**Background**

Biology departments share a few large cell sorters, each with its own operator. They want a benchtop three-laser droplet cell sorter that trained researchers can run themselves. Sheath fluid, 6 bar air and waste suction come from a separate cart, and the laboratory adds its own aerosol extractor. The maker builds laboratory instruments and has sheet-metal and machining shops. It will build 200 a year. This is a premium product: sorting quality and easy service come before price.

**Goals**

- Excite cells at 405, 488 and 633 nm. Record forward scatter, side scatter and at least eight colours.
- Form at least 80,000 drops a second at 4.5 bar sheath pressure.
- Sort into four 12 x 75 mm tubes at once, or into two 15 ml tubes.
- Draw the sample from either kind of tube, keep its cells suspended and hold it at 5 or 37 °C.
- Let the user change a nozzle without tools.
- The cover over the sorting area stays where it is left and lifts with at most 40 N. Opening it blocks the laser beams and cuts hazardous voltage.
- One stop control halts any powered sample loading and cuts hazardous voltage.
- A weeping hose joint must not wet the electrics.

**Constraints**

- At most 1400 mm wide, 850 mm deep and 800 mm high; at most 150 kg.
- One C14 inlet, 10 A, 100 to 230 V. It also feeds the cart, which takes up to 400 W. The instrument itself takes at most 200 W.
- The extractor's hose has a bore of 31.75 mm.
- The sample path is flushed with saline, bleach and 70% ethanol. Outer surfaces are wiped with ethanol.
- IEC 61010-1 and IEC 60825-1 apply.
- Large steel moulds cannot be paid back at this volume. One fitter aligns each instrument with hand tools.

## Design

## What 4.5 bar and 80,000 drops settle

Without losses, 4.5 bar drives water at √(2 x 450,000 / 1,000) = 30 m/s. I choose a 70 µm orifice. A jet breaks cleanly at about 4.5 diameters per drop, so 30 / (4.5 x 0.00007) gives about 95,000 drops a second. A piezo ring rated for 100 kHz covers that.

The sample must stand slightly above sheath pressure, so with some margin I size its chamber for 5.2 bar.

## Main choices

| Choice | Taken | Rejected | Why it loses |
|---|---|---|---|
| Layout | Optics left, wet side right | Detectors under the sorting path | Detector bay 370, beam to tube holder's foot 368, flow cell 71: 809 mm before covers or feet, against 800 |
| Lasers | On a shelf, joined by fibres | On the optical plate | Puts their 30 W into the plate that must hold focus |
| Colour splitting | Mirrors round a ring | One row of 45° mirrors | Fourteen 44 mm places need 616 mm in a 591 mm bay; at 45° the two polarisations split at different wavelengths |
| Deflection plates | Leaning apart | Parallel | See "Reaching the outer tube" |
| Sample lift | Air cylinder | Motor and screw | Needs its own drive and force limit; air is already there and caps the force |

## Holding three beams on a 0.25 mm channel

A 12 mm aluminium plate, 766 x 130 mm, carries everything from fibre collimators to flow cell on four rubber isolators. Two prisms widen the beams and one lens focuses them on the channel. A black shroud covers the path as far as the lens.

The channel is the gap between fused quartz plates. Two 3 mm dowels line up focusing cone, channel and nozzle seat. The whole cell lifts off two more dowels for service.

The collected light goes by fibre to one eight-place and two three-place arrays. Mirrors meet the light at 10 to 11°. Filters and mirrors sit in plug-in holders that a silicone gasket grips. Ten photomultipliers are fitted; four places stay free.

## A nozzle that comes out by hand

The nozzle slides into a keyed slot, so it goes home only with its ring upward. A quarter turn of a PEEK cam lifts it onto the cuvette. The 1 mm O-ring then has 0.7 mm of groove plus a 0.05 mm gap, a squeeze of 25%. Turned back, the cam's 0.9 mm flat gives the nozzle its 0.7 mm drop. The locked lever stands in front of the nozzle, so nobody can pull it under load.

The liquid and nozzle carry the drop charge. PEEK round them insulates the cell and withstands the cleaners.

## Reaching the outer tube

The outer tubes' mouths span 17.5 to 27.5 mm from the centre. A drop at 100 kHz weighs about 1.15 µg, and I estimate its full charge at 1.2 pC. The plates stand at ±6 kV and are 89 mm long.

- Parallel and 19 mm apart, they land the drop about 11 mm out: too little.
- Parallel and 6.6 mm apart, they pull it 8 mm sideways, into a plate 3.3 mm away.
- Leaning 4.5° each, they open from 6.6 to 19 mm. I estimate 19 mm at the tube.

The mean field at the narrowest point is 12 / 6.6 = 1.8 kV/mm, against the roughly 3 kV/mm at which air breaks down. Edges see more, and the model rounds only the plates' top and bottom ones: front and back edges must be rounded too, and the peak worked out, before release. The plates stand 12 mm off the block's back wall. Uncharged drops fall into a suction fin. On a fault, its drawer moves 15 mm forward and covers the tubes.

## Loading a tube against pressure

The tube stands on a port that rises 175 mm until its 22 mm neck enters an O-ring. Pressure pushes it down with 0.52 x π/4 x 22² = 198 N. A 25 mm cylinder with a 10 mm rod pulls with 0.6 x π/4 x (25² − 10²) = 247 N at 6 bar. The cylinder stands 65 mm behind the tube, so two 16 mm rods take the moment of 198 x 0.065 = 12.9 N m. A closed-centre valve keeps the lift where it is when current fails.

The sight tube's hoop stress is 0.52 x (15² + 12.2²) / (15² − 12.2²) = 2.6 MPa, under the 7 MPa that EN 1595 allows borosilicate 3.3. A small motor turns the sample; a thermoelectric unit cools or heats its chamber.

## Water, beams and volts in one box

Liquid hoses in the cabinet run over a steel gutter with a downpipe to a hole in the base. When the hood rises, a spring lifts a shutter by 10 mm. Its slot is only 6 mm high, so the beams meet solid steel. A reed switch tells the control board to cut the high voltage.

## Making 200 a year

| Pieces | Material | Process | What it asks of the shape |
|---|---|---|---|
| Chassis, door, lid, metal covers | Mostly steel DC01, 1.5 to 3 mm | Laser or turret press, brake, weld, powder coat | Constant thickness, clinch nuts for threads |
| Optical plate, mounts, arrays | Aluminium 6061-T6 | Milled, black anodised | Round inside corners, few set-ups |
| Cell body, caps, nozzle seat | PEEK | Turned or milled | Seal seats reached from the ends |
| Nozzle, counter electrode, deflection plates | Stainless 316 | Milled; plates polished | Rounded edges at high voltage |
| Sort block, rails, collection holders | Acetal | Milled | Drilled passages, open slots |
| Aspirator drawer | PVDF | Milled | Open trough |
| Hood, fascia, ledge, drip tray | ABS | Thermoformed, trimmed | Draft, radii, no ribs |
| Filter holders, detector caps | ABS | Injection moulded | Small, simple tools |
| Cuvette | Quartz glass | Ground, polished, fused | Flat faces only |
| Gaskets | Silicone | Cut from sheet | Flat |

Only the filter holders (28 x 200 = 5,600 a year) and detector caps (2,800) repay moulds, and theirs are small. Thermoforming avoids large steel moulds for the covers.

I buy lasers, photomultipliers, objective, cameras, valves, regulators, cylinders, power supply, high-voltage module, switches and the wet side's hinges.

## Building and aligning it

1. Press the nuts into the sheets; weld and coat the chassis; fit feet, electrics and side fittings.
2. Mount the arrays with their photomultipliers, close them, then plug in mirrors and filters.
3. Build flow cell and optics on the plate at the bench, then slide it in from the right.
4. Fit drip tray, ledge, collection chamber and sort block, its drawer unit already inside.
5. Add the sample station, hoses, fibres and wiring; leak-test and align.
6. Close with cabinet door, lid, wet-side cover and hood.

## Check against the brief

| Target | Verdict |
|---|---|
| Three wavelengths, scatter, eight colours | Met: 405, 488 and 633 nm; a forward diode; one photomultiplier for side scatter leaves nine colours |
| 80,000 drops a second at 4.5 bar | To be tested; about 95,000 worked out |
| Four 12 x 75 or two 15 ml tubes | Places met; aim to be tested |
| Sample from both tubes, kept suspended | Holders and motor provided; suspension to be tested, and the fit of 15 ml tubes: one 120 mm long ends 1 mm under the chamber's cap, and longer ones need a taller chamber |
| 5 or 37 °C | To be tested |
| Nozzle without tools | Met: a 90° lever, then a straight pull |
| Hood stays, at most 40 N | Two 3 N m hinges need 6,000 / 257 = 23 N at the grip; with weight about 30 N, to be tested |
| Opening blocks beams and cuts voltage | Shutter and switch provided; response to be tested, cut-off circuit as in the next row |
| Stop control | Button provided; the control board must cut the feeds of lift and high voltage with it, by a circuit that isn't in the model yet; discharge time to be tested |
| Weeping joint | Gutter provided in the cabinet; to be tested with water. Open on the wet side: liquid joints stand above the purge valve and its lead, the piezo ring and the sample cooler, which need drip guards |
| 1400 x 850 x 800 mm | Met with all covers shut: 1247 x 738 x 710 |
| 150 kg | Met: 132 kg |
| 200 W; 10 A with cart | Met: 130 W; 530 W together is 5.3 A at 100 V, and under 10 A at any power factor above 0.53. The 24 V supply must be bought for 100 to 230 V |
| Extractor hose | Met: 31.75 mm spout |
| Cleaning fluids | Materials chosen for them; soak test due, and an ethanol wipe test on the ABS and polycarbonate covers |
| IEC 61010-1, IEC 60825-1 | Not yet met: a burst hose can wet live parts (see below). The rest is to be tested, including stray light at the hood's sight slot |
| Large moulds, hand alignment | No large moulds: met. Screws, slots and an eccentric bush serve alignment, which is to be tested |
| Price | Not costed |

**Trade-offs and open points**

- At 19 mm the outer stream clears its tube's inner edge by only 1.5 mm. Slower jets land further out. The stream's spread must be worked out before release; if it takes up the 1.5 mm, the plates must be longer.
- The stop button leaves lasers and mains on. Whether mains counts as hazardous voltage here is still to be asked of the buyer; if so, a mains contactor must be added.
- The gutter has no fall and serves a weeping joint, not a burst hose.
- Acetal tolerates ethanol but not lasting contact with bleach, so splashes on the sort block must be rinsed.
- The detector channels' sampling rate, which limits detail on very short pulses, isn't in the model yet and must be set.

A burst hose could spray saline onto the mains wiring in the cabinet, or onto the control board and high-voltage module behind the wet side. Before release, each pressurised liquid hose in both places must be enclosed, joints included, with a drain outside the case. The model still lacks these enclosures and their drain.

design.py (build123d, millimetres) builds the pieces and their assembly, and ends with product, the parts list, where each made piece names the folder of its shop programs. Its other words: bodies: what moves as one, the first standing still; joins: how the copies of a body hold; joints: a tree, each at 0 in the pose drawn; stops: copies that meet at the end of a range; loops: pins that close a linkage; followers: pushed along until they touch; springs: their two ends; order: each copy with the way it comes from, and how far; show: about six seconds of the product at work; yearly: how many are made in a year; spec: the ratings, loads, sizes and flows of such a product; harnesses: wires and cables with their ends, holds and runs, cut to length. Part 1 of 5:

FILE: design.py
"""Benchtop three-laser droplet cell sorter: optics cabinet at the left, wet side at the right."""
from math import atan2, cos, degrees, hypot, radians, sin, tan

from build123d import *


# Envelope and welded chassis; its pieces share the datum at the front left corner, on the bench
WIDTH, DEPTH, HEIGHT = 1220, 710, 710
CAB_W, CAB_TOP, WET_TOP, FOOT_H = 695, 612, 642, 25
T, SKIN, BASE_T, TUBE, LIP, STANDOFF = 2, 1.5, 3, 40, 28, 10
DECK, FRONT, BACK, INSIDE = FOOT_H + BASE_T, 40, DEPTH - T, CAB_W - T
BAY_X, SHELF_Z, PARTITION_Y, ARRAY_Y = 102, 400, 260, 150
SHELF_END, WET_Y, KERB_TOP = 480, 330, 70
FEET = [(x, y) for x in (55, 650, 1160) for y in (185, 630)]
REAR_SIDE, REAR_MIDDLE, REAR_WET = ([(x, z) for z in (110, 340, 570)] for x in (16, CAB_W - 16, WIDTH - 16))
REAR_KERB, USB = [(x, 52) for x in (200, 500, 1000)], [(x, 52) for x in (760, 800, 840)]
COVER_TOP, COVER_SIDE = [(x, WET_Y + 16) for x in (740, 960, 1170)], [(WET_Y + 16, z) for z in (110, 340, 570)]
GROMMET, HOSE_GROMMET = 32, 50  # their holes
CLINCH = {3: (4.2, 6.3, 1.5), 4: (5.4, 7.9, 2), 5: (6.4, 8.7, 2)}  # every thread in sheet is a clinch nut: its hole, body and height
NUT3, NUT4, NUT5 = (sizes[0] for sizes in CLINCH.values())
WET_PORTS = dict(flow=(900, 540), lift=(1036, 480), block=(856, 350), drawer=(856, 240), port=(1036, 190), panel=(1160, 210), fluid=(1180, 490))
BULKHEAD_PORTS = dict(fibre=(110, 365), hose=(370, 260), data=(520, 200))
LASER_PORT, EVAC = (150, 520), (780, 160)
GUTTER, GUTTER_Z, GUTTER_H, DOWNPIPE = (32, INSIDE, 292, 402), 204, 96, (130, 324)

# Side panel (y, z): vents, and the recesses as y0, y1, z0, z1
VENT_D, VENT_PITCH, RECESS, FAN_X = 6, 8, 22, 12
VENTS = [((464, 374), 27, 28), ((310, 374), 13, 28)]  # first hole, columns, rows
SWITCH_CUT, SERVICE, MAINS, FAN_BOX = (84, 178, 432, 569), (292, 405, 80, 355), (460, 677, 80, 137), (456, 676, 168, 340)
SWITCH_Y, SWITCH_DEEP, SWITCH_WIDE = 131, 14, 56
MAIN_SWITCH, LASER_SWITCHES = (SWITCH_Y, 536), [(SWITCH_Y + 7, 503 - 24 * k) for k in (1, 0, 2)]
SWITCH_SCREWS = [(SWITCH_Y + s * 19, z) for s in (-1, 1) for z in (441, 560)]
EARTH_STUDS = [(SWITCH_DEEP, SWITCH_Y - 10, 514), (RECESS, 343, 300), (RECESS, 560, 108)]  # behind the three plates
OUTLET, COUPLERS, HOSE_PORT = (368, 320), [(368, 275), (368, 227)], (368, EVAC[1])
COUPLINGS = [(324, z) for z in (322, 288, 224, 193, 138)]
SERVICE_SCREWS, MAINS_SCREWS = [(365, 89), (365, 346)], [(474, 108), (663, 108)]
INLET, BREAKER, FAN_AT, FAN_PITCH = (611, 108), (534, 108), (566, 254), 105
GRILLE, GRILLE_VENT = (442, 690, 155, 353), ((460, 174), 27, 24)
GRILLE_SCREWS = [(y, z) for y in (449, 683) for z in (162, 254, 346)]
FAN_SCREWS = [(FAN_AT[0] + a * FAN_PITCH / 2, FAN_AT[1] + b * FAN_PITCH / 2) for a in (-1, 1) for b in (-1, 1)]
SNAP_IN = {"main": (29, 21), "laser": (15, 15), "inlet": (28, 20), "outlet": (32, 25), "breaker": (28, 15)}  # panel cut-outs

# Cabinet door and lid
DOOR_R, DOOR_RETURN, DOOR_SWING = 18, 35, 106
PIVOT, PIVOT_Z, ARM_T = (10, 24), (100, 520), 8
KNOB, KEEPER_Y, LATCH_PLAY = (642, 335), 22, 0.6
LATCH_END, LATCH_FLOOR, KNOB_FOOT = 0.05 - KEEPER_Y, 2, 2.25  # the detent's springs keep the cam on the housing's end
DETENT_R, DETENT_BALL, DETENT_SEAT, DETENT_STROKE, DETENT_FOOT, DETENT_SPRING = 7.5, 3, 2.8, 0.9, -12, 12.4  # two opposite balls, four 90 degree countersinks under the knob
DETENTS, DETENT_Z = [(0, s * DETENT_R) for s in (-1, 1)], KNOB_FOOT + DETENT_SEAT / 2 - DETENT_BALL / 2 / sin(radians(45))
LID_Z, LID_EAVE, LID_R, LID_SWING, PIN_D, KNUCKLE, LEAF_T = 619, 646, 12, 70, 4.7, 10, 2.5
LID_AXIS, LID_HINGES, LID_HINGE_L = (-1, CAB_TOP + KNUCKLE / 2), (162, 610), 108
GUARD_SCREWS = [(16, y) for y in (70, 300, 500, 690)] + [(CAB_W - 16, y) for y in (300, 500, 690)]
LID_RESTS = [(CAB_W - 16, 120), (CAB_W - 16, 600)]
STAY_LOW, STAY_HIGH, STAY_Y, STAY_TRAVEL = (330, 575), (130, 640), PARTITION_Y + T, 142.8
STAY_L, STAY_RISE = hypot(STAY_HIGH[0] - STAY_LOW[0], STAY_HIGH[1] - STAY_LOW[1]), degrees(atan2(STAY_HIGH[1] - STAY_LOW[1], STAY_HIGH[0] - STAY_LOW[0]))

# Optical plate; x and y of what stands on it count from the stream
STREAM_X, STREAM_Y, PLATE_T, ISOLATOR_H, BEAM_H = 856, 165, 12, 20, 48
PLATE_Z = SHELF_Z + ISOLATOR_H + PLATE_T
PLATE_X0, PLATE_X1, PLATE_Y0, PLATE_Y1 = -656, 110, -60, 70
ISOLATORS = [(-610, 0), (-316, -25), (94, -42), (94, 50)]
SHROUD_L, SHROUD_W, SHROUD_H = 276, 45, 98
SHROUD_SCREWS = [(x, s * (SHROUD_W + 8)) for x in (40, SHROUD_L - 40) for s in (-1, 1)]
LENS_X, LENS_T, LENS_D, LENS_SET, SCATTER_X, BEAM_PITCH = PLATE_X0 + 2 * SHROUD_L, 20, 44, 11, 48, 14  # the lens's focus falls on the channel
PRISM_X, PRISM_APEX, PRISM_TURN, PRISM_STEP = -480, 36, 23.3, 8  # the quartz pair widens the beams 2.5 times and leaves them level
LAUNCH_SCREWS, LENS_SCREWS = [(8, s * 30) for s in (-1, 1)], [(LENS_T / 2, s * 34) for s in (-1, 1)]
PRISM_SCREWS, CELL_SCREWS, CELL_PINS = [(s * 18, 30) for s in (-1, 1)], *([(s * 15.5, y) for s in (-1, 1)] for y in (33, 23))
SCATTER_SCREWS, BLOCK_SCREWS = [(8, s * 9) for s in (-1, 1)], [(s * 38, 8) for s in (-1, 1)]
BRACKET_SCREWS, PINCH_AT, BOND_AT, BOND_STUD = [(48, -48), (68, -48)], (58, -37, 118), (30, 60), (905, 440)
VIEW, VIEW_H, CAMERA_H, CAMERA_R, STROBE_R, CAMERA_SCREWS = 35, 28, 15, 55, 64, (8, 27)  # camera and strobe look at the jet 11.5 under the orifice, where it breaks
SHUTTER_W, SHUTTER_STEM, SHUTTER_T, SHUTTER_LIFT, SHUTTER_FOOT, SPRING_SEAT = 44, 32, 3, 10, 23, 2
SHUTTER_X, SHUTTER_SCREWS = LENS_T - SHUTTER_T / 2 - 0.15, [(s * 32, z) for s in (-1, 1) for z in (44, 92)]
COLOURS, LASERS = ("Red", "Blue", "Violet"), [(350, y) for y in (315, 375, 435)]
LASER_SCREWS = [(x + s * 56, y) for x, y in LASERS for s in (-1, 1)]

# Flow cell, about the point where the beams cross the channel
CUVETTE, CUVETTE_T, CUVETTE_H, CHANNEL, CELL_D, CELL_H, CELL_CAP, SHEATH_Z = 12, 6, 16, 0.25, 34, 35, 10, 26
STACK = [(a * 9.5, b * 9.5) for a in (-1, 1) for b in (-1, 1)]
SEAT_PINS, SEAT_SCREWS, DOWEL_FIT = STACK[::3], STACK[1:3], 3.02  # two dowels line up cone, channel and orifice
POST_W, POST_TOP, POST_FOOT, BARREL, FOCUS_Y, ROOF_T = 21, 16, 24, 20, 30, 2
SEAT_H, SEAT_FRONT, NOZZLE_W, NOZZLE_T, CAM_D, CAM_FLAT, CAM_END, STOP_Y, LEVER_Y = 17, -24, 8, 4, 8, 0.9, -7.5, -19.5, -44
NOZZLE_TOP, NOZZLE_DROP, KEY_W, KEY_Y, SIGHT_W, SIGHT_H = -CUVETTE_H / 2 - 0.05, 0.7, 6, -14, 4, 10.5
RING_GROOVE, RING_SEAT, JEWEL_D, JEWEL_T = (2.5, 5.1), 0.8, 1.2, 0.5  # a cord of 1 is squeezed to 0.8 at each end of the cuvette
CAM_Z, CAM_PLAY, NOZZLE_GROOVE = NOZZLE_TOP - NOZZLE_T - CAM_D / 2, 0.1, 0.7  # the cam lies on the floor of its bore; the groove allows for the nozzle's tilt on it
TRENCH_Z, STOP_SLOT = CAM_Z + 2.3, CAM_Z + 1.5 + CUVETTE_H / 2 + SEAT_H
PLUNGER_AT = (-15.5, CAM_Z - 1)  # under the cam's axis, so that the ball turns the flat on to its stop
ELECTRODE_W, ELECTRODE_T, ELECTRODE_WEB, ELECTRODE_LUG, JET_HOLE = 14, 4, 1, (23, -9), 5
CHEEK_D, CHEEK_H, CHEEK_GAP = 8, SIGHT_H - 1, 3.2
PORT_D, PORT_PITCH, PORT_DEEP, CAPILLARY_HOLE, FERRULE = 6.35, 0.907, 7, 1.65, 5  # 1/4-28 flat-bottom port

# Sort block, about the point where the stream meets its top face
BLOCK_W, BLOCK_FRONT, BLOCK_BACK, BLOCK_H, CAVITY_BACK, CAVITY_FLOOR, CAVITY_H = 55, -25, 52, 158, 12, 24, 125
BLOCK_PIVOT, THUMB, DOOR_T, CAPTIVE, LUGS = (42, -31), (-45, -62), 12, 3.5, ((-96, -84), (-18, -6))
DEFLECT_AT, DEFLECT_L, DEFLECT_T, DEFLECT_LEAN, DEFLECT_PINS = (12.5, -58), 89, 12, 4.5, 18  # 12 kV takes a drop of 200 V to the outer tube
TIMING_Z, WINDOW_Y, LOCK_RING, BUSH_D, BUSH_THROW, BUSH_RIM, BUSH_SCREW = -110, 28, 4, 20, 2.5, 6, -43.5
DRAWER_Z, DRAWER_H, DRAWER_END, DRAWER_STROKE, DRAIN = -143, 18, 40, 15, (19, -145)
FRAME_T, FRAME_SCREWS = 8, [(s * 44, DRAWER_Z) for s in (-1, 1)]
RAIL_X, RAIL_SCREWS, HOLDER_MAGNETS = BLOCK_W - 4, (-17, 4), [(s * 36, -BLOCK_H - 6) for s in (-1, 1)]
MAGNET_FLOOR, LIP_T = 0.8, 2 * CAVITY_BACK  # each magnet lies on the floor of its hole, with a grooved pin behind it
TUBE_HOLE, TUBE_PLACES, HOLDER_W, HOLDER_DECK, HOLDER_FLOOR = 12.8, (-22.5, -7.5, 7.5, 22.5), 41, -115, -147  # for 12 x 75 tubes
LARGE_HOLE, LARGE_PLACES, LARGE_DECK = 17.4, (-13, 13), -95  # for 15 ml tubes
LEAD_IN, GRIP_Y, GRIP_H = 1.5, -35, 26

# Sample station, about the tube's axis
SAMPLE_X, SAMPLE_Y, LIFT_STROKE, ROD_X, ROD_Y = 1036, 100, 175, 34, 65
PORT_Z, PORT_H, NECK_D, NECK_H, CARRIAGE_Z, CARRIAGE_H = 115, 46, 22, 12, 80, 72
HEAD_Z, HEAD_T, CHAMBER_D, CHAMBER_H, CHAMBER_FLOOR, CAP_T, GASKET_GAP = PORT_Z + PORT_H + LIFT_STROKE, 24, 58, 144, 30, 14, 1.6
RODS, LEDGE_SCREWS = [(s * ROD_X, ROD_Y) for s in (-1, 1)], [(s * 10, ROD_Y) for s in (-1, 1)]
BOLT_CIRCLE = [(a * 16.5, b * 16.5) for a in (-1, 1) for b in (-1, 1)]
CUP_D, CUP_H, CUP_FLOOR, CUP_RING, CUP_GROOVE, BREAK_T, MOTOR_SCREW = 20.6, 36, 10, 30, (16.5, 3.2), 6, 30
SPIGOT_D, SPIGOT_H, SPIGOT_RING, SPIGOT_SCREW, ROD_SOCKET, ROD_FIT = 11, 8, 5.4, 2.2, 8, 16.02
AIR_WAY, COOLER_X, COOLER_SCREWS, LAMP_Z = 8.5, 26, [(0, 50), (0, 120)], 125

# Covers of the wet side
WALL, DRAFT, SPOT_D, SPOT = 3, 1.5, 9, 0.4  # ABS as formed; spot faces even it under screw heads
HOOD_X, HOOD_FRONT, HOOD_BACK, HOOD_Z, HOOD_KNEE, HOOD_R, HOOD_SWING = 701, 30, 230, 338, 560, 320, 100
NOSE_X0, NOSE_X1, NOSE_Y, SLOT_X, SLOT_Z0, SLOT_Z1, SLOT_W, WINDOW_DEEP = 974, 1116, 40, 1034, 352, 456, 25, 12
HOOD_HINGES, HINGE_R, HINGE_HOLES = (800, 1120), 8, [(18, -18), (18, 18)]
HOOD_AXIS = (HOOD_BACK + 1, WET_TOP + HINGE_R)
FASCIA_Y, FASCIA_X, DISH, BUTTON, STOP = 120, 1108, 6, (1173, 300), (1173, 115)
LEDGE_FRONT, LEDGE_Z0, LEDGE_Z1, BAY_Z, TROUGH, TROUGH_Z = 25, 22, 58, 58.5, (718, 967), FOOT_H + STANDOFF + WALL
TROUGH_SCREWS = [(x, y) for x in (750, 935) for y in (120, 200)]
TRAY, TRAY_H, TRAY_T = (976, 1100, 229, 321), 24, 2.1  # drawn from sheet of 3
BIN_X0, BIN_X1, BIN_Z0, BIN_Z1, BIN_FRONT, BIN_GAP = 727, 964, 59, 290, 32, 61  # collection chamber
BIN_DOOR_TOP, BIN_VENT, BIN_VENT_D, BIN_VENT_PITCH = 283, ((737, 151), 31, 21), 4.8, 7
BIN_SCREWS, BIN_HINGE_Z, CATCH_SCREWS = [(x, z) for x in (750, 940) for z in (90, 260)], 171, [(42, 105), (42, 125)]
CATCH_AT, CATCH_MAGNET, CATCH_FLOAT, POLE_T, POLE_PROUD = (115, 10.5), (11, 9, 11), 0.6, 1.5, 0.8  # the magnet floats, so that both poles settle on the door
ROOF_SCREWS = [(STREAM_X + s * (BIN_GAP + 8), y) for s in (-1, 1) for y in (45, 100)]
BIN_AXIS, BIN_HINGE_HOLES = (BIN_X1 + 2.5, BIN_FRONT - 1), [(11, v) for v in (-80, 0, 80)]
POST_X, PANE_AXIS, PANE_T, PANE_Z0, PANE_Z1 = 968, (985.5, NOSE_Y - 2.5), 3, 60, 334
POST_SCREWS, CHEEK_SCREWS = ([(x, z) for z in (100, 290)] for x in (POST_X + 16, FASCIA_X - 18))
BIN_SWING, PANE_SWING, BLOCK_SWING = 108, 124, 119
RAIL_Z, TRIM_SCREWS = 299, [(FASCIA_Y + 16, z) for z in (308, 327)]

# Detector arrays: the light's path from the fibre over each long-pass mirror; x to the right, y up, z toward the door
OCTAGON = [(45 * cos(radians(140 - 160 * k)), 45 * sin(radians(140 - 160 * k))) for k in range(9)]
TRIGON = [(20, -45), (-17, 35), (-14, -45), (17, 40)]
OCTAGON_SCREWS = [(88 * cos(radians(a)), 88 * sin(radians(a))) for a in (75, 195, 315)]
TRIGON_SCREWS = [(-28, -7), (30, 0), (-1, 80)]
OCTAGON_PINS, TRIGON_PINS = [(76 * cos(radians(a)), 76 * sin(radians(a))) for a in (75, 195)], [(-28, 4), (-1, 68)]
ARRAYS = [((500, 245), OCTAGON, OCTAGON_SCREWS, 6), ((308, 243), TRIGON, TRIGON_SCREWS, 2), ((190, 243), TRIGON, TRIGON_SCREWS, 2)]  # last: detectors fitted
ARRAY_T, SEAL_GAP, ARRAY_COVER, LIGHT_Z, TO_FILTER, TO_DETECTOR, LOBE_R, DETECTOR_D, BLADE = 30, 0.8, 5, 16, 14, 44, 22, 32, (18, 4)
ARRAY_FACE, ARRAY_FLOOR, GASKET_GRIP, SOCKET_SCREW, BLADE_PLAY = ARRAY_T + SEAL_GAP + ARRAY_COVER, 6, 0.6, (0, 4), 0.2
CATHODE = 49  # over the socket of a 28 mm side-on tube, whose bulb ends 31 higher

# Electrics and valves
SUPPLY_AT, FUSE_AT, FUSE_SCREWS = (260, 590), (150, 675), [(-26, 0), (26, 0)]
EARTH_AT = [(70, y) for y in (540, 565, 590)]  # the first takes the incoming earth alone
SUPPLY_SCREWS = [(SUPPLY_AT[0] + a * 75, SUPPLY_AT[1] + b * 25) for a in (-1, 1) for b in (-1, 1)]
BOARD_T, CONTROL_SIZE, CONTROL_AT, DETECTOR_SIZE, DETECTOR_AT = 1.6, (160, 110), (520, 480), (100, 70), [(x, 290) for x in (570, 430, 250)]
CONTROL_HOLES, DETECTOR_HOLES = ([(a * (w / 2 - 5), b * (h / 2 - 5)) for a in (-1, 1) for b in (-1, 1)] for w, h in (CONTROL_SIZE, DETECTOR_SIZE))
PAIRS = "BUS_A BUS_B CLOCK_A CLOCK_B TRIGGER_A TRIGGER_B"
CONTROL_PLUGS = {  # reference, housing, place of pin 1, nets
    "supply": ("J1", "VH2", 54, 44, "VIN GND"),
    "valves": ("J2", "XH14", -62, -45, "ARMED UP ARMED DOWN RUN DRAWER ARMED GND SET PRESSURE RUN GND TANK_SET TANK"),
    "high voltage": ("J3", "XH5", -21, -45, "HV_SUPPLY GND PLATES CHARGE CHARGE_ZERO"),
    "flow cell": ("J4", "XH11", -66, 44, "ARMED PINCH +5V GND BUBBLE STROBE_A STROBE PIEZO GND RUN SHUT"),
    "timing": ("J5", "XH2", -10, 44, "+5V TIMING"),
    "chamber": ("J6", "XH6", -32, 44, "COOLER_SUPPLY COOLER LAMP_A LAMP SHUT GUARD"),
    "agitator": ("J7", "XH3", 2, 44, "RUN AGITATOR"),
    "panel": ("J8", "XH4", -2, -45, "STOP RUN LIGHT GND"),
    "bus": ("J9", "XH8", 26, -45, f"BUS_SUPPLY GND {PAIRS}"),
    "fluid": ("J12", "XH7", 16, 44, "RUN SHEATH RUN PURGE RUN GND DIFFERENCE"),
}
DETECTOR_PLUGS = {
    "bus in": ("J1", "XH8", 11, 27, f"+24V GND {PAIRS}"),
    "bus out": ("J2", "XH8", -34, 27, f"+24V GND {PAIRS}"),
    **{f"channel {k}": (f"J{k + 2}", "XH4", 44 - 19 * k, -24, f"+12V GND ANODE{k} GAIN{k}") for k in (1, 2, 3, 4)},
}
MANIFOLD_AT, MANIFOLD_W, VALVES, MANIFOLD_SCREWS, VALVE_SCREWS = (1016, 380), 66, (-36, -12, 12, 36), [(s * 58, 12) for s in (-1, 1)], (-14, 14)
HV_AT, HV_SCREWS, FLUID_AT, FLUID_SCREWS = (765, 400), [(0, -46), (0, 46)], [(1090, 600), (1090, 525), (1005, 600)], [(0, -19), (0, 19)]
REED_AT, DOOR_REED_AT = (58, 590), (136, 322)  # the door's switch reaches past the steel cheek, toward its magnet

SUB = Mode.SUBTRACT
WAYS = {"+x": (1, 0, 0), "-x": (-1, 0, 0), "+y": (0, 1, 0), "-y": (0, -1, 0), "+z": (0, 0, 1), "-z": (0, 0, -1)}


def seats(way, level, spots=((0, 0),), about=(0, 0)):
    """Places on a face that looks along way; spots give the two other coordinates."""
    k = "xyz".index(way[1])
    points = [[u + about[0], v + about[1]] for u, v in spots]
    return [Plane((*p[:k], level, *p[k:]), (0, 1, 0) if k == 0 else (1, 0, 0), WAYS[way]).location for p in points]


def seat(way, level, spot=(0, 0)):
    return seats(way, level, [spot])[0]


def block(x0, x1, y0, y1, z0, z1, r=0, axis=Axis.Z, mode=Mode.ADD):
    solid = Solid.make_box(x1 - x0, y1 - y0, z1 - z0, Plane((x0, y0, z0)))
    add(solid.fillet(r, solid.edges().filter_by(axis)) if r else solid, mode=mode)


def pocket(*sizes):
    block(*sizes, mode=SUB)


def bore(places, d, depth):
    with Locations(places):
        Cylinder(d / 2, depth, align=(Align.CENTER, Align.CENTER, Align.MAX), mode=SUB)


def boss(places, d, height):
    with Locations(places):
        Cylinder(d / 2, height, align=(Align.CENTER, Align.CENTER, Align.MIN))


def outline(*corners):
    """A face from corners (u, v) or (u, v, radius)."""
    with BuildSketch() as sketch:
        Polygon(*[c[:2] for c in corners], align=None)
        for u, v, r in (c for c in corners if len(c) == 3):
            fillet(sketch.vertices().sort_by_distance((u, v, 0))[0], r)
    return sketch.face()


def rounded(u0, u1, v0, v1, r):
    return outline((u0, v0, r), (u1, v0, r), (u1, v1, r), (u0, v1, r))


def prism(plane, face, length, mode=Mode.ADD):
    extrude(plane * face, length, dir=plane.z_dir, mode=mode)


def turned(*corners):
    """A round piece from its half section (r, z)."""
    with BuildPart() as piece:
        revolve(Plane.XZ * outline(*corners), Axis.Z)
    return piece.part


def ring(inner, outer, height, z=0):
    return turned((inner / 2, z), (outer / 2, z), (outer / 2, z + height), (inner / 2, z + height))


def wall_x(x):
    return Plane.YZ.offset(x)


def wall_y(y):
    """Sheet on this plane lies in front of y."""
    return Plane.XZ.offset(-y)


def level(z):
    return Plane.XY.offset(z)


def flange(plane, a, b, leg, t):
    """A square bend, inner radius t, on the edge a-b of a sheet that lies left of it; leg is the outside length, negative under the plane."""
    a, b, up = plane.from_local_coords(a), plane.from_local_coords(b), plane.z_dir * (1 if leg > 0 else -1)
    out, leg = (b - a).normalized().cross(plane.z_dir), abs(leg)
    with BuildSketch() as section:
        with Locations((0, 2 * t)):
            Circle(2 * t)
            Circle(t, mode=SUB)
        Rectangle(2 * t, 2 * t, align=Align.MIN, mode=Mode.INTERSECT)
        with Locations((t, 2 * t)):
            Rectangle(t, leg - 2 * t, align=Align.MIN)
    start = Plane(a + (plane.z_dir - up) * t / 2, out, out.cross(up))
    extrude(start * section.face(), (b - a).length, dir=b - a)


def pan(plane, u0, u1, v0, v1, t, left=0, right=0, low=0, high=0, cuts=()):
    """Sheet to outside sizes, with a flange on each edge that has a leg; cuts are wires."""
    u0, u1, v0, v1 = u0 + 2 * t * bool(left), u1 - 2 * t * bool(right), v0 + 2 * t * bool(low), v1 - 2 * t * bool(high)
    corners = [(u0, v0), (u1, v0), (u1, v1), (u0, v1)]
    prism(plane, Face(Wire.make_polygon(corners), list(cuts)), t)
    for a, b, leg in zip(corners, corners[1:] + corners[:1], (low, right, high, left)):
        if leg:
            flange(plane, a, b, leg, t)


def folded(plane, points, t, length, r=None):
    """Sheet bent along its middle line, to an inner radius r."""
    with BuildSketch() as section:
        with BuildLine():
            FilletPolyline(*points, radius=(r or t) + t / 2)
        trace(line_width=t)
    prism(plane, section.face(), length)


def rounds(spots, d, about=(0, 0)):
    return [Wire.make_circle(d / 2, Plane((u + about[0], v + about[1], 0))) for u, v in spots]


def window(u0, u1, v0, v1):
    return Wire.make_polygon([(u0, v0), (u1, v0), (u1, v1), (u0, v1)])


def cutout(kind, at):
    w, h = SNAP_IN[kind]
    return window(at[0] - w / 2, at[0] + w / 2, at[1] - h / 2, at[1] + h / 2)


def row_pitch(pitch):
    return round(pitch * sin(radians(60)), 1)


def perforation(field, d, pitch):
    first, columns, rows = field
    return rounds([((i + j % 2 / 2) * pitch, j * row_pitch(pitch)) for i in range(columns) for j in range(rows)], d, first)


def stations(path):
    """For each mirror of an array: its place along the ray that passes it, and its place turned halfway between the two rays."""
    rays = [degrees(atan2(b[1] - a[1], b[0] - a[0])) for a, b in zip(path, path[1:])]
    skews = [((b - a) % 360 - 180) / 2 for a, b in zip(rays, rays[1:])] + [0]
    return [(Pos(*p) * Rot(Z=ray), Pos(*p) * Rot(Z=ray + skew)) for p, ray, skew in zip(path[1:], rays, skews)]


def fibre_lobe(path):
    return Pos(*path[0]) * Rot(stations(path)[0][0].orientation) * Pos(-TO_DETECTOR, 0)


def fibre_seat(path):
    return fibre_lobe(path) * seat("-x", -LOBE_R, (0, LIGHT_Z))


def detector_seats(path):
    return [ray * Pos(TO_DETECTOR, 0) for ray, _ in stations(path)]


def holder_seats(path):
    return [place * Rot(Z=90) for ray, mirror in stations(path) for place in (mirror, ray * Pos(TO_FILTER, 0))]


def spots(places):
    return [(p.position.X, p.position.Y) for p in places]


# Datums
BENCH = Location()
PLATE = Pos(STREAM_X, STREAM_Y, PLATE_Z)
STREAM, BLOCK, SAMPLE = PLATE * Pos(Z=BEAM_H), PLATE * Pos(Z=-PLATE_T), Pos(SAMPLE_X, SAMPLE_Y)
CELL, CHAMBER, PORT = STREAM * Pos(Z=CUVETTE_H / 2), SAMPLE * Pos(Z=HEAD_Z), SAMPLE * Pos(Z=PORT_Z)
ELECTRODE = STREAM * Pos(Z=-CUVETTE_H / 2 - SEAT_H)
LAUNCH, PRISMS, LENS, SCATTER = (PLATE * Pos(X=x) for x in (PLATE_X0, PRISM_X, LENS_X, SCATTER_X))
CAMERA, STROBE = Rot(Z=VIEW) * Pos(-CAMERA_R, 0), Rot(Z=VIEW) * Pos(STROBE_R, 0)
CAMERA_FEET = spots(CAMERA * Pos(-x, 0) for x in CAMERA_SCREWS)
DEFLECTORS = [Pos(s * DEFLECT_AT[0], 0, DEFLECT_AT[1]) * Rot(Y=-s * DEFLECT_LEAN) for s in (-1, 1)]
GUIDE_PINS, LIVE_PINS = ([(p.X, p.Z) for p in ((d * Pos(Z=s * DEFLECT_PINS)).position for d in DEFLECTORS)] for s in (1, -1))
ARRAY_AT = [seat("-y", ARRAY_Y, at) for at, *_ in ARRAYS]
LATCH, CATCH, POLES = seat("-y", 0, KNOB), seat("+x", BIN_X0 + SKIN), seat("+x", SKIN, CATCH_AT)  # the poles' place counts from the catch
STAY = seat("-y", STAY_Y, STAY_LOW) * Rot(Z=STAY_RISE)
HOOD_FIXED = [Plane((x, *HOOD_AXIS), (0, 1, 0), (0, 0, 1)).location for x in HOOD_HINGES]
HOOD_MOVING = [p * Rot(Y=-DRAFT) * Rot(Z=180) for p in HOOD_FIXED]
HOOD_STRIP = HOOD_MOVING[0] * Pos(Z=-HINGE_R - WALL - T)
BIN_HINGE, PANE_HINGE = Plane((*BIN_AXIS, BIN_HINGE_Z), (0, 1, 0), (1, 0, 0)).location, Plane((*PANE_AXIS, (PANE_Z0 + PANE_Z1) / 2), (-1, 0, 0), (0, -1, 0)).location
LEDGE_SEATS = seats("+z", TROUGH_Z, TROUGH_SCREWS) + seats("+z", LEDGE_Z1, LEDGE_SCREWS, (SAMPLE_X, SAMPLE_Y))
CONTROL = seat("+x", INSIDE + STANDOFF, CONTROL_AT)
DETECTOR_BOARDS = seats("+z", FOOT_H + STANDOFF, DETECTOR_AT)
MANIFOLD, HV_UNIT = seats("+y", WET_Y + T, (MANIFOLD_AT, HV_AT))
FLUID_UNITS = SHEATH_VALVE, PURGE_VALVE, SENSOR = seats("-y", WET_Y, FLUID_AT)  # on the wet side of the wall, over the tray


# ---- Chassis
def make_base():
    with BuildPart() as base:
        cuts = rounds(FEET, 9) + rounds(SUPPLY_SCREWS + EARTH_AT, 4.5) + rounds([DOWNPIPE], 13) + rounds(FUSE_SCREWS, NUT4, FUSE_AT) + rounds(RODS, 9, (SAMPLE_X, SAMPLE_Y)) + rounds(TROUGH_SCREWS, 7.1)
        pan(level(FOOT_H), T, WIDTH - 3, FRONT + T, BACK, BASE_T, high=KERB_TOP - FOOT_H, cuts=cuts + [w for at in DETECTOR_AT for w in rounds(DETECTOR_HOLES, 4.2, at)])
        pocket(0, 3 * T, 0, FRONT + 3 * T, 0, DECK)  # clears the side panel's bend
        pocket(WIDTH - 20, WIDTH, 0, HOOD_BACK + T, 0, DECK)  # clears the ledge
        bore(seats("+y", BACK, REAR_KERB), NUT4, BASE_T)
        bore(seats("+y", BACK, USB), 16.2, BASE_T)
    return base.part


def make_side_panel():
    with BuildPart() as panel:
        cuts = [window(*w) for w in (SWITCH_CUT, SERVICE, MAINS, FAN_BOX)] + rounds(GRILLE_SCREWS, NUT3)
        cuts += [w for field in VENTS for w in perforation(field, VENT_D, VENT_PITCH)]
        pan(wall_x(0), FRONT, BACK, FOOT_H, CAB_TOP, T, left=BAY_X, right=LIP, high=LIP, cuts=cuts)
        pocket(0, LIP, BACK - 2 * T, BACK, 0, KERB_TOP + T)
        bore(seats("+y", BACK, REAR_SIDE) + seats("+z", CAB_TOP, GUARD_SCREWS[:4]), NUT4, T)
    return panel.part


def make_bulkhead():
    with BuildPart() as wall:
        cuts = [window(STREAM_Y + PLATE_Y0 - 10, STREAM_Y + PLATE_Y1 + 10, SHELF_Z + T, PLATE_Z + SHROUD_H + 15)]
        cuts += rounds(BULKHEAD_PORTS.values(), GROMMET) + rounds([HOSE_PORT], HOSE_GROMMET) + rounds(CONTROL_HOLES, 4.2, CONTROL_AT) + rounds(TRIM_SCREWS, NUT4)
        pan(wall_x(INSIDE), FRONT, BACK, DECK, CAB_TOP, T, right=-LIP, high=-LIP, cuts=cuts)
        pocket(CAB_W - LIP, CAB_W, BACK - 4 * T, BACK, 0, KERB_TOP + T)
        pocket(CAB_W - LIP, CAB_W, FRONT, FRONT + TUBE + 1, CAB_TOP - 2 * T, CAB_TOP)  # clears the post
        bore(seats("+y", BACK, REAR_MIDDLE) + seats("+z", CAB_TOP, GUARD_SCREWS[4:]), NUT4, T)
    return wall.part


def box_section(length):
    with BuildPart() as tube:
        block(0, TUBE, 0, TUBE, 0, length, 3)
        pocket(T, TUBE - T, T, TUBE - T, 0, length, 1)
    return tube.part


def make_post():
    return box_section(CAB_TOP - DECK)


def make_cross_rail():
    return box_section(INSIDE - TUBE - BAY_X)


def make_bay_wall():
    """Shuts the mains wiring off from the bays behind the door."""
    with BuildPart() as wall:
        prism(wall_x(BAY_X - T), outline((FRONT + T, DECK), (SHELF_END, DECK), (SHELF_END, SHELF_Z), (STAY_Y, SHELF_Z), (STAY_Y, CAB_TOP), (FRONT + T, CAB_TOP)), T)
        pocket(0, BAY_X, 280, SHELF_END - 40, 90, 360, 20, Axis.X)  # for hoses and air
    return wall.part


def make_gutter():  # carries a leak of the hoses past supply and boards, to the downpipe
    with BuildPart() as gutter:
        pan(level(GUTTER_Z), *GUTTER, SKIN, left=7.5, low=GUTTER_H, high=GUTTER_H, cuts=rounds([DOWNPIPE], 13))
    return gutter.part


def make_downpipe():
    return ring(13, 16, GUTTER_Z - DECK)


def make_array_panel():
    with BuildPart() as panel:
        cuts = [w for at, path, screws, fitted in ARRAYS for w in rounds(spots(detector_seats(path)[:fitted]), DETECTOR_D + 2, at) + rounds(screws, NUT5, at)]
        pan(wall_y(ARRAY_Y + T), BAY_X, INSIDE, DECK, SHELF_Z - T, T, cuts=cuts)
    return panel.part


def make_shelf():
    with BuildPart() as shelf:
        pan(level(SHELF_Z - T), BAY_X, INSIDE, FRONT, SHELF_END, T, low=-20, high=-20, cuts=rounds(ISOLATORS[:2], 6.6, (STREAM_X, STREAM_Y)) + rounds(LASER_SCREWS, NUT4))
        pocket(INSIDE - TUBE, INSIDE, FRONT, FRONT + TUBE, SHELF_Z - 20, SHELF_Z)
    return shelf.part


def make_partition():
    with BuildPart() as wall:
        pan(wall_y(STAY_Y), BAY_X, INSIDE, SHELF_Z, CAB_TOP, T, high=20, cuts=rounds([LASER_PORT], GROMMET) + rounds([STAY_LOW], 5.2))
        pocket(CAB_W - LIP - 1, CAB_W, STAY_Y - 20, STAY_Y, CAB_TOP - 3 * T, CAB_TOP)
    return wall.part


def make_wet_wall():
    with BuildPart() as wall:
        nuts = BIN_SCREWS + POST_SCREWS + CHEEK_SCREWS
        nuts += [(p.position.X, p.position.Z) for at, holes in ((MANIFOLD, MANIFOLD_SCREWS), (HV_UNIT, HV_SCREWS), *[(at, FLUID_SCREWS) for at in FLUID_UNITS]) for p in (at * Pos(*h) for h in holes)]
        pan(wall_y(WET_Y + T), CAB_W, WIDTH - T, DECK, WET_TOP - T, T, right=-LIP, high=-LIP, cuts=rounds(nuts, NUT4) + rounds([EVAC], 32.4) + rounds(WET_PORTS.values(), GROMMET))
        pocket(CAB_W, HOOD_X, WET_Y, WET_Y + LIP, CAB_TOP, WET_TOP)  # clears the lid
        bore(seats("+z", WET_TOP - T, COVER_TOP) + seats("+x", WIDTH - T, COVER_SIDE), NUT4, T)
    return wall.part


def make_outrigger():  # carries the wet end of the optical plate
    x = STREAM_X + ISOLATORS[-1][0]
    with BuildPart() as arm:
        pan(level(SHELF_Z - T), x - 22, x + 22, STREAM_Y + PLATE_Y0, WET_Y, T, left=-30, right=-30, cuts=rounds(ISOLATORS[2:], 6.6, (STREAM_X, STREAM_Y)))
    return arm.part


def make_wall_rib():  # stiffens the wet wall beside the outrigger
    with BuildPart() as rib:
        prism(wall_x(STREAM_X + ISOLATORS[-1][0] + 22), outline((WET_Y, HOOD_Z + 4), (WET_Y, WET_TOP - 8), (WET_Y - 15, WET_TOP - 8, 5), (WET_Y - 50, SHELF_Z, 5), (WET_Y - 50, HOOD_Z + 4, 5)), T)
    return rib.part


def make_ledge_rail():  # carries a hand that leans on the ledge
    with BuildPart() as rail:
        pan(level(LEDGE_Z1 - WALL - T), 990, 1195, 55, 95, T, low=DECK + WALL - LEDGE_Z1, high=DECK + WALL - LEDGE_Z1)
    return rail.part


def recess(y0, y1, z0, z1, cuts, deep=RECESS):
    """A pan welded behind a window of the side panel."""
    with BuildPart() as box:
        pan(wall_x(deep), y0 - T, y1 + T, z0 - T, z1 + T, T, *[-deep] * 4, cuts=cuts)
    return box.part


def make_service_recess():
    return recess(*SERVICE, [window(SERVICE[0] + 16, SERVICE[1] - 12, SERVICE[2] + 18, SERVICE[3] - 17)] + rounds(SERVICE_SCREWS, NUT4))


def make_mains_recess():
    return recess(*MAINS, [window(MAINS[0] + 30, MAINS[1] - 30, MAINS[2] + 12, MAINS[3] - 12)] + rounds(MAINS_SCREWS, NUT4))


def make_fan_box():
    return recess(*FAN_BOX, rounds([FAN_AT], 116) + rounds(FAN_SCREWS, 4.5), FAN_X)


def make_switch_recess():
    y0, y1, z0, z1 = SWITCH_CUT
    a, b, deep = SWITCH_Y - SWITCH_WIDE / 2 - T / 2, SWITCH_Y + SWITCH_WIDE / 2 + T / 2, SWITCH_DEEP + T / 2
    with BuildPart() as hat:
        folded(level(z0), [(T / 2, y0), (T / 2, a), (deep, a), (deep, b), (T / 2, b), (T / 2, y1)], T, z1 - z0)
        pocket(SWITCH_DEEP, SWITCH_DEEP + T, SWITCH_Y - 15.5, SWITCH_Y + 15.5, z0 + 13, z1 - 16)
        bore(seats("-x", SWITCH_DEEP, SWITCH_SCREWS), NUT3, T)
    return hat.part


def make_recess_end():  # shuts the switch recess above and below
    with BuildPart() as cap:
        block(T, SWITCH_DEEP + 2 * T, SWITCH_Y - SWITCH_WIDE / 2 - 2 * T, SWITCH_Y + SWITCH_WIDE / 2 + 2 * T, 0, T)
    return cap.part


def face_plate(x, y0, y1, z0, z1, cuts):
    with BuildPart() as plate:
        pan(wall_x(x - SKIN), y0, y1, z0, z1, SKIN, cuts=cuts)
        fillet(plate.edges().filter_by(Axis.X).filter_by(lambda e: min(abs(e.center().Z - z) for z in (z0, z1)) < 0.1), 3)
    return plate.part


def make_switch_plate():
    cuts = [cutout("main", MAIN_SWITCH)] + [cutout("laser", at) for at in LASER_SWITCHES] + rounds(SWITCH_SCREWS, 3.4)
    return face_plate(SWITCH_DEEP, SWITCH_Y - 25, SWITCH_Y + 25, SWITCH_CUT[2] + 2, SWITCH_CUT[3] - 2, cuts)


def make_service_plate():
    cuts = [cutout("outlet", OUTLET)] + rounds(COUPLERS, 22.3) + rounds([HOSE_PORT], 32.4) + rounds(COUPLINGS, 12.2) + rounds(SERVICE_SCREWS, 4.5)
    return face_plate(RECESS, SERVICE[0] + 3, SERVICE[1] - 3, SERVICE[2] + 3, SERVICE[3] - 3, cuts)


def make_mains_plate():
    return face_plate(RECESS, MAINS[0] + 3, MAINS[1] - 3, MAINS[2] + 3, MAINS[3] - 3, [cutout("inlet", INLET), cutout("breaker", BREAKER)] + rounds(MAINS_SCREWS, 4.5))


def make_grille():
    with BuildPart() as grille:
        pan(wall_x(-SKIN), *GRILLE, SKIN, cuts=perforation(GRILLE_VENT, VENT_D, VENT_PITCH) + rounds(GRILLE_SCREWS, 3.4))
    return grille.part


def make_air_filter():
    with BuildPart() as pad:
        block(0, FAN_X, FAN_BOX[0], FAN_BOX[1], FAN_BOX[2], FAN_BOX[3], 3, Axis.X)
    return pad.part


def make_rear_panel():
    with BuildPart() as panel:
        slots = [window(80 + 16 * k, 86 + 16 * k, 450, 550) for k in range(32)]
        pan(wall_y(DEPTH), 0, WIDTH, FOOT_H, WET_TOP, T, cuts=slots + rounds(REAR_SIDE + REAR_MIDDLE + REAR_WET + REAR_KERB, 4.5) + rounds(USB, 24))
        pocket(0, HOOD_X, BACK, DEPTH, CAB_TOP, WET_TOP)
    return panel.part


def make_mains_guard():  # the lid opens by hand, so this screwed sheet covers the mains wiring
    y = STAY_Y + 10
    with BuildPart() as guard:
        prism(level(CAB_TOP), outline((6, FRONT, 3), (BAY_X, FRONT, 3), (BAY_X, y), (CAB_W - 6, y, 3), (CAB_W - 6, BACK, 3), (6, BACK, 3)), T)
        for y in LID_HINGES:
            pocket(0, LIP + 1, y - LID_HINGE_L / 2 - 2, y + LID_HINGE_L / 2 + 2, CAB_TOP, LID_Z)
        bore(seats("+z", CAB_TOP + T, GUARD_SCREWS), 4.5, T)
        bore(seat("+z", CAB_TOP + T, LID_RESTS[1]), 15, T)
    return guard.part


def make_wet_cover():  # top and right side
    with BuildPart() as cover:
        pan(wall_x(WIDTH - T), HOOD_BACK + T, BACK, FOOT_H, WET_TOP, T, right=-LIP, high=HOOD_X - WIDTH, cuts=rounds(COVER_SIDE, 4.5))
        pocket(WIDTH - LIP, WIDTH, BACK - 2 * T, BACK, 0, KERB_TOP + T)
        bore(seats("+z", WET_TOP, COVER_TOP), 4.5, T)
        bore(seats("+y", BACK, REAR_WET), NUT4, T)
        bore([p * Pos(*h, -HINGE_R) for p in HOOD_FIXED for h in HINGE_HOLES], 6.6, T)
    return cover.part

# ---- Cabinet door and lid
def make_door():
    m, inset = SKIN / 2, 2 * SKIN
    with BuildPart() as door:
        folded(level(FOOT_H + inset), [(m, DOOR_RETURN), (m, m), (CAB_W - inset, m)], SKIN, CAB_TOP - FOOT_H - 2 * inset, DOOR_R - SKIN)
        corners = [(DOOR_R + 6, FOOT_H + inset), (CAB_W - inset, FOOT_H + inset), (CAB_W - inset, CAB_TOP - inset), (DOOR_R + 6, CAB_TOP - inset)]
        for a, b, leg in zip(corners, corners[1:], (DOOR_RETURN, FRONT, DOOR_RETURN)):
            flange(wall_y(SKIN), a, b, -leg, SKIN)
        bore(seat("-y", 0, KNOB), 22.3, SKIN)
    return door.part


def make_door_lug():  # about the pivot; fills the door's corner and backs the return at its stop
    x, y = SKIN - PIVOT[0], SKIN - PIVOT[1]
    with BuildPart() as lug:
        prism(Plane.XY, outline((x, 8, 2), (x, y, DOOR_R - SKIN), (200, y), (200, y + 6, 3), (8, 8, 6)), 4)
        bore(Pos(Z=4), 6.2, 4)
    return lug.part


def make_pivot_arm():  # reaches round the door's return, which stops on it
    y = FRONT - PIVOT[1]
    with BuildPart() as arm:
        prism(level(-ARM_T), outline((-7, 5, 4.5), (-7, -7, 6), (30, -7, 8), (48, y), (20, y), (20, 5, 3)), ARM_T)
        bore(Pos(), 6, ARM_T)
    return arm.part


def make_keeper():  # a plain strap for the cam
    with BuildPart() as keeper:
        folded(level(-12), [(20, KEEPER_Y - LATCH_PLAY - T / 2), (41, KEEPER_Y - LATCH_PLAY - T / 2), (41, FRONT)], T, 24)
    return keeper.part


def make_latch_cam():
    with BuildPart() as cam:
        prism(level(-3), outline((-10, -10, 9), (34, -10, 6), (34, 10, 6), (-10, 10, 9)), 3)
        pocket(-4.1, 4.1, -4.1, 4.1, -3, 0)
    return cam.part


def arch(drop):
    """What lies under the lid's roof, drop below its outer face."""
    sag = HEIGHT - LID_EAVE
    r = (DEPTH**2 / 4 + sag**2) / (2 * sag)
    return Solid.make_cylinder(r - drop, CAB_W + 20, Plane((-10, DEPTH / 2, HEIGHT - r), (0, 0, -1), (1, 0, 0)))


def make_lid_roof():
    with BuildPart() as roof:
        prism(level(LID_Z), outline((0, 0.3, LID_R), (CAB_W, 0.3), (CAB_W, DEPTH - 0.3), (0, DEPTH - 0.3, LID_R)), HEIGHT)
        add(arch(0), mode=Mode.INTERSECT)
        add(arch(SKIN), mode=SUB)
    return roof.part


def make_lid_rim():
    m, inset, root = SKIN / 2, 2 * SKIN, CAB_TOP + KNUCKLE + 2 * SKIN
    with BuildPart() as rim:
        folded(level(LID_Z), [(CAB_W, m), (m, m), (m, DEPTH - m), (CAB_W, DEPTH - m)], SKIN, HEIGHT - LID_Z, LID_R - SKIN)
        pocket(0, SKIN, FRONT - inset, DEPTH - FRONT + inset, LID_Z, root)
        flange(wall_x(0), (FRONT, root), (DEPTH - FRONT, root), LIP, SKIN)
        add(arch(SKIN), mode=Mode.INTERSECT)
        pocket(LID_R, CAB_W, 0, DEPTH, rim.faces().sort_by(Axis.Y)[0].bounding_box().max.Z, HEIGHT)  # cut edges are square to the sheet
        for y, corner in zip((0, DEPTH - LID_R), rim.faces().filter_by(lambda f: f.radius == LID_R).sort_by(Axis.Y)):
            pocket(0, LID_R, y, y + LID_R, 0, HEIGHT)
            thicken(corner, -SKIN)
    return rim.part


def make_lid_end():
    with BuildPart() as end:
        pan(wall_x(CAB_W - SKIN), SKIN, DEPTH - SKIN, LID_Z, HEIGHT, SKIN, low=-LIP)
        add(arch(SKIN), mode=Mode.INTERSECT)
    return end.part


def make_lid_rib():  # carries the stay
    x, z = STAY_HIGH
    top = (arch(SKIN) & Solid.make_box(1, 1, HEIGHT, Plane((0, STAY_Y + 5.2, 0)))).bounding_box().max.Z
    with BuildPart() as rib:
        prism(wall_y(STAY_Y + 6.2 + T), outline((SKIN, top), (SKIN, 675), (x - 30, 675, 10), (x - 12, z - 12, 9), (x + 12, z - 12, 9), (x + 30, 675, 10), (CAB_W - SKIN, 675), (CAB_W - SKIN, top)), T)
        bore(seat("-y", STAY_Y, STAY_HIGH), 5.2, 10)
    return rib.part


def make_lid_hinge_leaf():
    """About the pin, along y; turned over, it interlocks with its mate."""
    r, quarter = KNUCKLE / 2, LID_HINGE_L / 4
    with BuildPart() as leaf:
        block(r + 1, LIP, -2 * quarter, 2 * quarter, -r, LEAF_T - r)
        for y in (-2 * quarter + 0.3, 0.3):
            with BuildSketch(wall_y(y + quarter - 0.6)):
                Circle(r)
                Circle(r - LEAF_T, mode=SUB)
                Rectangle(r, r, align=(Align.MIN, Align.MAX), mode=SUB)
                with Locations((0, -r)):
                    Rectangle(r + 1, LEAF_T, align=Align.MIN)
            extrude(amount=quarter - 0.6)
    return leaf.part


def make_lid_hinge_pin():
    """Both ends are peened over after fitting."""
    return stepped((6.5, -0.9, 0.3), (PIN_D, 0.3, LID_HINGE_L), (6.5, LID_HINGE_L, LID_HINGE_L + 1.2))


# ---- Excitation and light collection
def make_optical_plate():
    under = [(x + u, v) for x, screws in ((PLATE_X0, LAUNCH_SCREWS), (PRISM_X, PRISM_SCREWS), (LENS_X, LENS_SCREWS), (SCATTER_X, SCATTER_SCREWS)) for u, v in screws]
    under += CAMERA_FEET + spots([STROBE])
    with BuildPart() as plate:
        block(PLATE_X0, PLATE_X1, PLATE_Y0, PLATE_Y1, -PLATE_T, 0)
        bore(seats("-z", -PLATE_T, under), 4.5, PLATE_T)
        bore(seats("-z", -PLATE_T, under), 8, 5)
        bore(seats("+z", 0, ISOLATORS), 6.6, PLATE_T)
        bore(Pos(), 10, PLATE_T)  # the stream falls through
        bore(Pos(LENS_X + SHUTTER_X, 0), 9, SPRING_SEAT)
        bore(seats("+z", 0, CELL_PINS), 3, PLATE_T)
        bore(seats("+z", 0, CELL_SCREWS + BRACKET_SCREWS + [BOND_AT] + [(PLATE_X0 + k * SHROUD_L + x, y) for k in (0, 1) for x, y in SHROUD_SCREWS]), 4, PLATE_T)
        with BuildSketch():
            with Locations(BLOCK_SCREWS):
                SlotOverall(10, 5.5)  # the sort block is nudged sideways to centre the stream
        extrude(amount=-PLATE_T, mode=SUB)
    return plate.part


def shroud_section(out, length):
    m = SKIN / 2 + out
    w, h, y0 = SHROUD_W - SKIN + m, SHROUD_H - SKIN + m, PLATE_Y0 - 3 - m
    folded(Plane.YZ, [(y0, -15), (y0, m), (-w, m), (-w, h), (w, h), (w, m), (PLATE_Y1, m)], SKIN, length)


def make_beam_shroud():
    with BuildPart() as shroud:
        shroud_section(0, SHROUD_L)
        bore(seats("+z", SKIN, SHROUD_SCREWS), 4.5, SKIN)
    return shroud.part


def make_shroud_strap():
    m = 1.5 * SKIN
    with BuildPart() as strap:
        folded(Plane.YZ, [(m - SHROUD_W - 2 * SKIN, 4), (m - SHROUD_W - 2 * SKIN, SHROUD_H + SKIN / 2), (SHROUD_W + SKIN / 2, SHROUD_H + SKIN / 2), (SHROUD_W + SKIN / 2, 4)], SKIN, 18)
    return strap.part


def make_launch_block():  # holds the three fibre collimators and shuts the shroud
    with BuildPart() as launch:
        block(0, 16, -SHROUD_W + 2, SHROUD_W - 2, 0, SHROUD_H - 2.5)
        bore(seats("-x", 0, [(k * BEAM_PITCH, BEAM_H - PRISM_STEP) for k in (-1, 0, 1)]), 11, 16)
        bore(seats("-z", 0, LAUNCH_SCREWS), 4, 13)
    return launch.part


def make_prism_mount():
    with BuildPart() as mount:
        block(-28, 28, 22, 38, 0, BEAM_H + 18)
        bore(seats("-z", 0, PRISM_SCREWS), 4, 13)
    return mount.part


def make_lens_mount():  # the lens's cell slides 2 either way to focus
    track = LENS_T - SHUTTER_T - 0.3
    with BuildPart() as mount:
        block(0, LENS_T, -SHROUD_W, SHROUD_W, 0, SHROUD_H + 8)
        bore(seat("-x", 0, (0, BEAM_H)), LENS_D + 0.05, LENS_SET + 2)
        bore(seat("-y", -SHROUD_W, (6, BEAM_H)), 5, SHROUD_W - 15)
        bore(seat("-x", 0, (0, BEAM_H)), 36, LENS_T)
        pocket(track, LENS_T, -SHUTTER_W / 2 - 0.3, SHUTTER_W / 2 + 0.3, -10, BEAM_H + 15 + SHUTTER_LIFT, 3.2, Axis.X)  # the shutter's track
        pocket(track, LENS_T, -SHUTTER_STEM / 2 - 0.3, SHUTTER_STEM / 2 + 0.3, 0, SHROUD_H + 8)
        pocket(LENS_T - 6, LENS_T, -5, 5, -10, BEAM_H - 10, 3.2, Axis.X)  # room for its spring
        bore(seats("+x", LENS_T, SHUTTER_SCREWS), 3, 9)
        bore(seats("-z", 0, LENS_SCREWS), 4, 13)
    return mount.part


def make_shutter():
    """The shut hood holds its slot on the beams; the spring lifts it when the hood rises."""
    w, top = SHUTTER_W / 2, WET_TOP - (HOOD_BACK - STREAM_Y) * tan(radians(DRAFT)) - WALL - PLATE_Z
    half = [(2.7, 1 - SPRING_SEAT), (2.7, SHUTTER_FOOT), (w, SHUTTER_FOOT, 2), (w, BEAM_H + 15, 3.5), (SHUTTER_STEM / 2, BEAM_H + 15), (SHUTTER_STEM / 2, top, 15)]
    with BuildPart() as blade:
        prism(wall_x(-SHUTTER_T / 2), outline(*half, *[(-c[0], *c[1:]) for c in half[::-1]]), SHUTTER_T)
        pocket(-SHUTTER_T, SHUTTER_T, -18, 18, BEAM_H - 3, BEAM_H + 3, 2, Axis.X)
    return blade.part


def make_shutter_spring():
    return ring(6.6, 8, SHUTTER_FOOT + SPRING_SEAT)


def make_shutter_plate():
    with BuildPart() as plate:
        pan(wall_x(0), -37, 37, BEAM_H - 11, SHROUD_H + 2, T, cuts=rounds(SHUTTER_SCREWS, 3.4) + [window(-18, 18, BEAM_H - 3, BEAM_H + 3)])
    return plate.part


def make_scatter_mount():
    with BuildPart() as mount:
        block(0, 16, -15, 15, 0, BEAM_H + 16)
        bore(seat("+x", 16, (0, BEAM_H)), 20, 9)
        bore(seat("+x", 16, (0, BEAM_H)), 16, 16)
        bore(seat("-y", -15, (3.5, BEAM_H)), 2.55, 30)  # for the bar that stops the direct beams
        bore(seats("-z", 0, SCATTER_SCREWS), 4, 13)
    return mount.part


def make_strobe_post():
    with BuildPart() as post:
        boss(Pos(), 12, VIEW_H + 7)
        bore(seat("-z", 0), 4, 9.5)
        bore(seat("+x", 6, (0, VIEW_H)), 5.05, 12)
    return post.part


def make_camera_riser():
    with BuildPart() as riser:
        block(-35, 0, -15, 15, 0, VIEW_H - CAMERA_H, 2)
        bore(seats("-z", 0, [(-x, 0) for x in CAMERA_SCREWS]), 4.5, VIEW_H)
    return riser.part


def make_valve_bracket():
    x, y, z = PINCH_AT
    with BuildPart() as bracket:
        pan(wall_y(y + T), x - 22, x + 22, 0, z + 15, T, low=22, cuts=rounds([(-16, 0), (16, 0)], NUT3, (x, z)))
        bore(seats("+z", T, BRACKET_SCREWS), 4.5, T)
    return bracket.part


def array_outline(path):
    lobes = sorted(spots(detector_seats(path) + [fibre_lobe(path)]), key=lambda p: atan2(p[1], p[0]))
    with BuildSketch() as sketch:
        Polygon(*lobes, align=None)
        offset(amount=LOBE_R - 8)
        with Locations(lobes):
            Circle(LOBE_R)
        fillet(sketch.vertices().filter_by(lambda v: abs(min(hypot(v.X - u, v.Y - w) for u, w in lobes) - LOBE_R) < 0.01 and len([e for e in sketch.edges().filter_by(GeomType.LINE) if e.distance_to(v) < 0.01])), 10)
    return sketch.face()


def blade_slots(path, tight=0):
    """Each holder lies on the same flank of its slots in floor and cover; the gasket's tighter slot presses it there."""
    with Locations([p * Pos(0, BLADE_PLAY / 2 * (-1 if tight else 1)) for p in holder_seats(path)]):
        SlotOverall(BLADE[0] - tight, BLADE[1] - tight, mode=SUB)


def array_body(path, screws, pins):  # light paths inside
    with BuildPart() as body:
        with BuildSketch():
            add(array_outline(path))
            blade_slots(path)
        extrude(amount=ARRAY_T)
        with BuildSketch(level(ARRAY_T)):
            Polygon(*sorted(path, key=lambda p: atan2(p[1], p[0])), align=None)
            offset(amount=5)
            for ray, _ in stations(path):
                with Locations(ray * Pos(TO_FILTER / 2, 0)):
                    RectangleRounded(TO_FILTER + 13, BLADE[0] + 5, 4.5)
                with Locations(ray * Pos(TO_DETECTOR - 16, 0)):
                    Rectangle(24, 10)
        extrude(amount=ARRAY_FLOOR - ARRAY_T, mode=SUB)
        bore([p * Pos(Z=ARRAY_T) for p in detector_seats(path)], DETECTOR_D, ARRAY_T)
        bore([p * seat("+x", LOBE_R, SOCKET_SCREW) for p in detector_seats(path)], 3, 8)
        bore(seats("+z", ARRAY_T, screws), 5.5, ARRAY_T)
        bore(seats("+z", ARRAY_T, pins), 4, ARRAY_T)
        bore(fibre_seat(path), 11, 12)
        bore(fibre_seat(path), 10.5, LOBE_R + TO_DETECTOR)
    return body.part
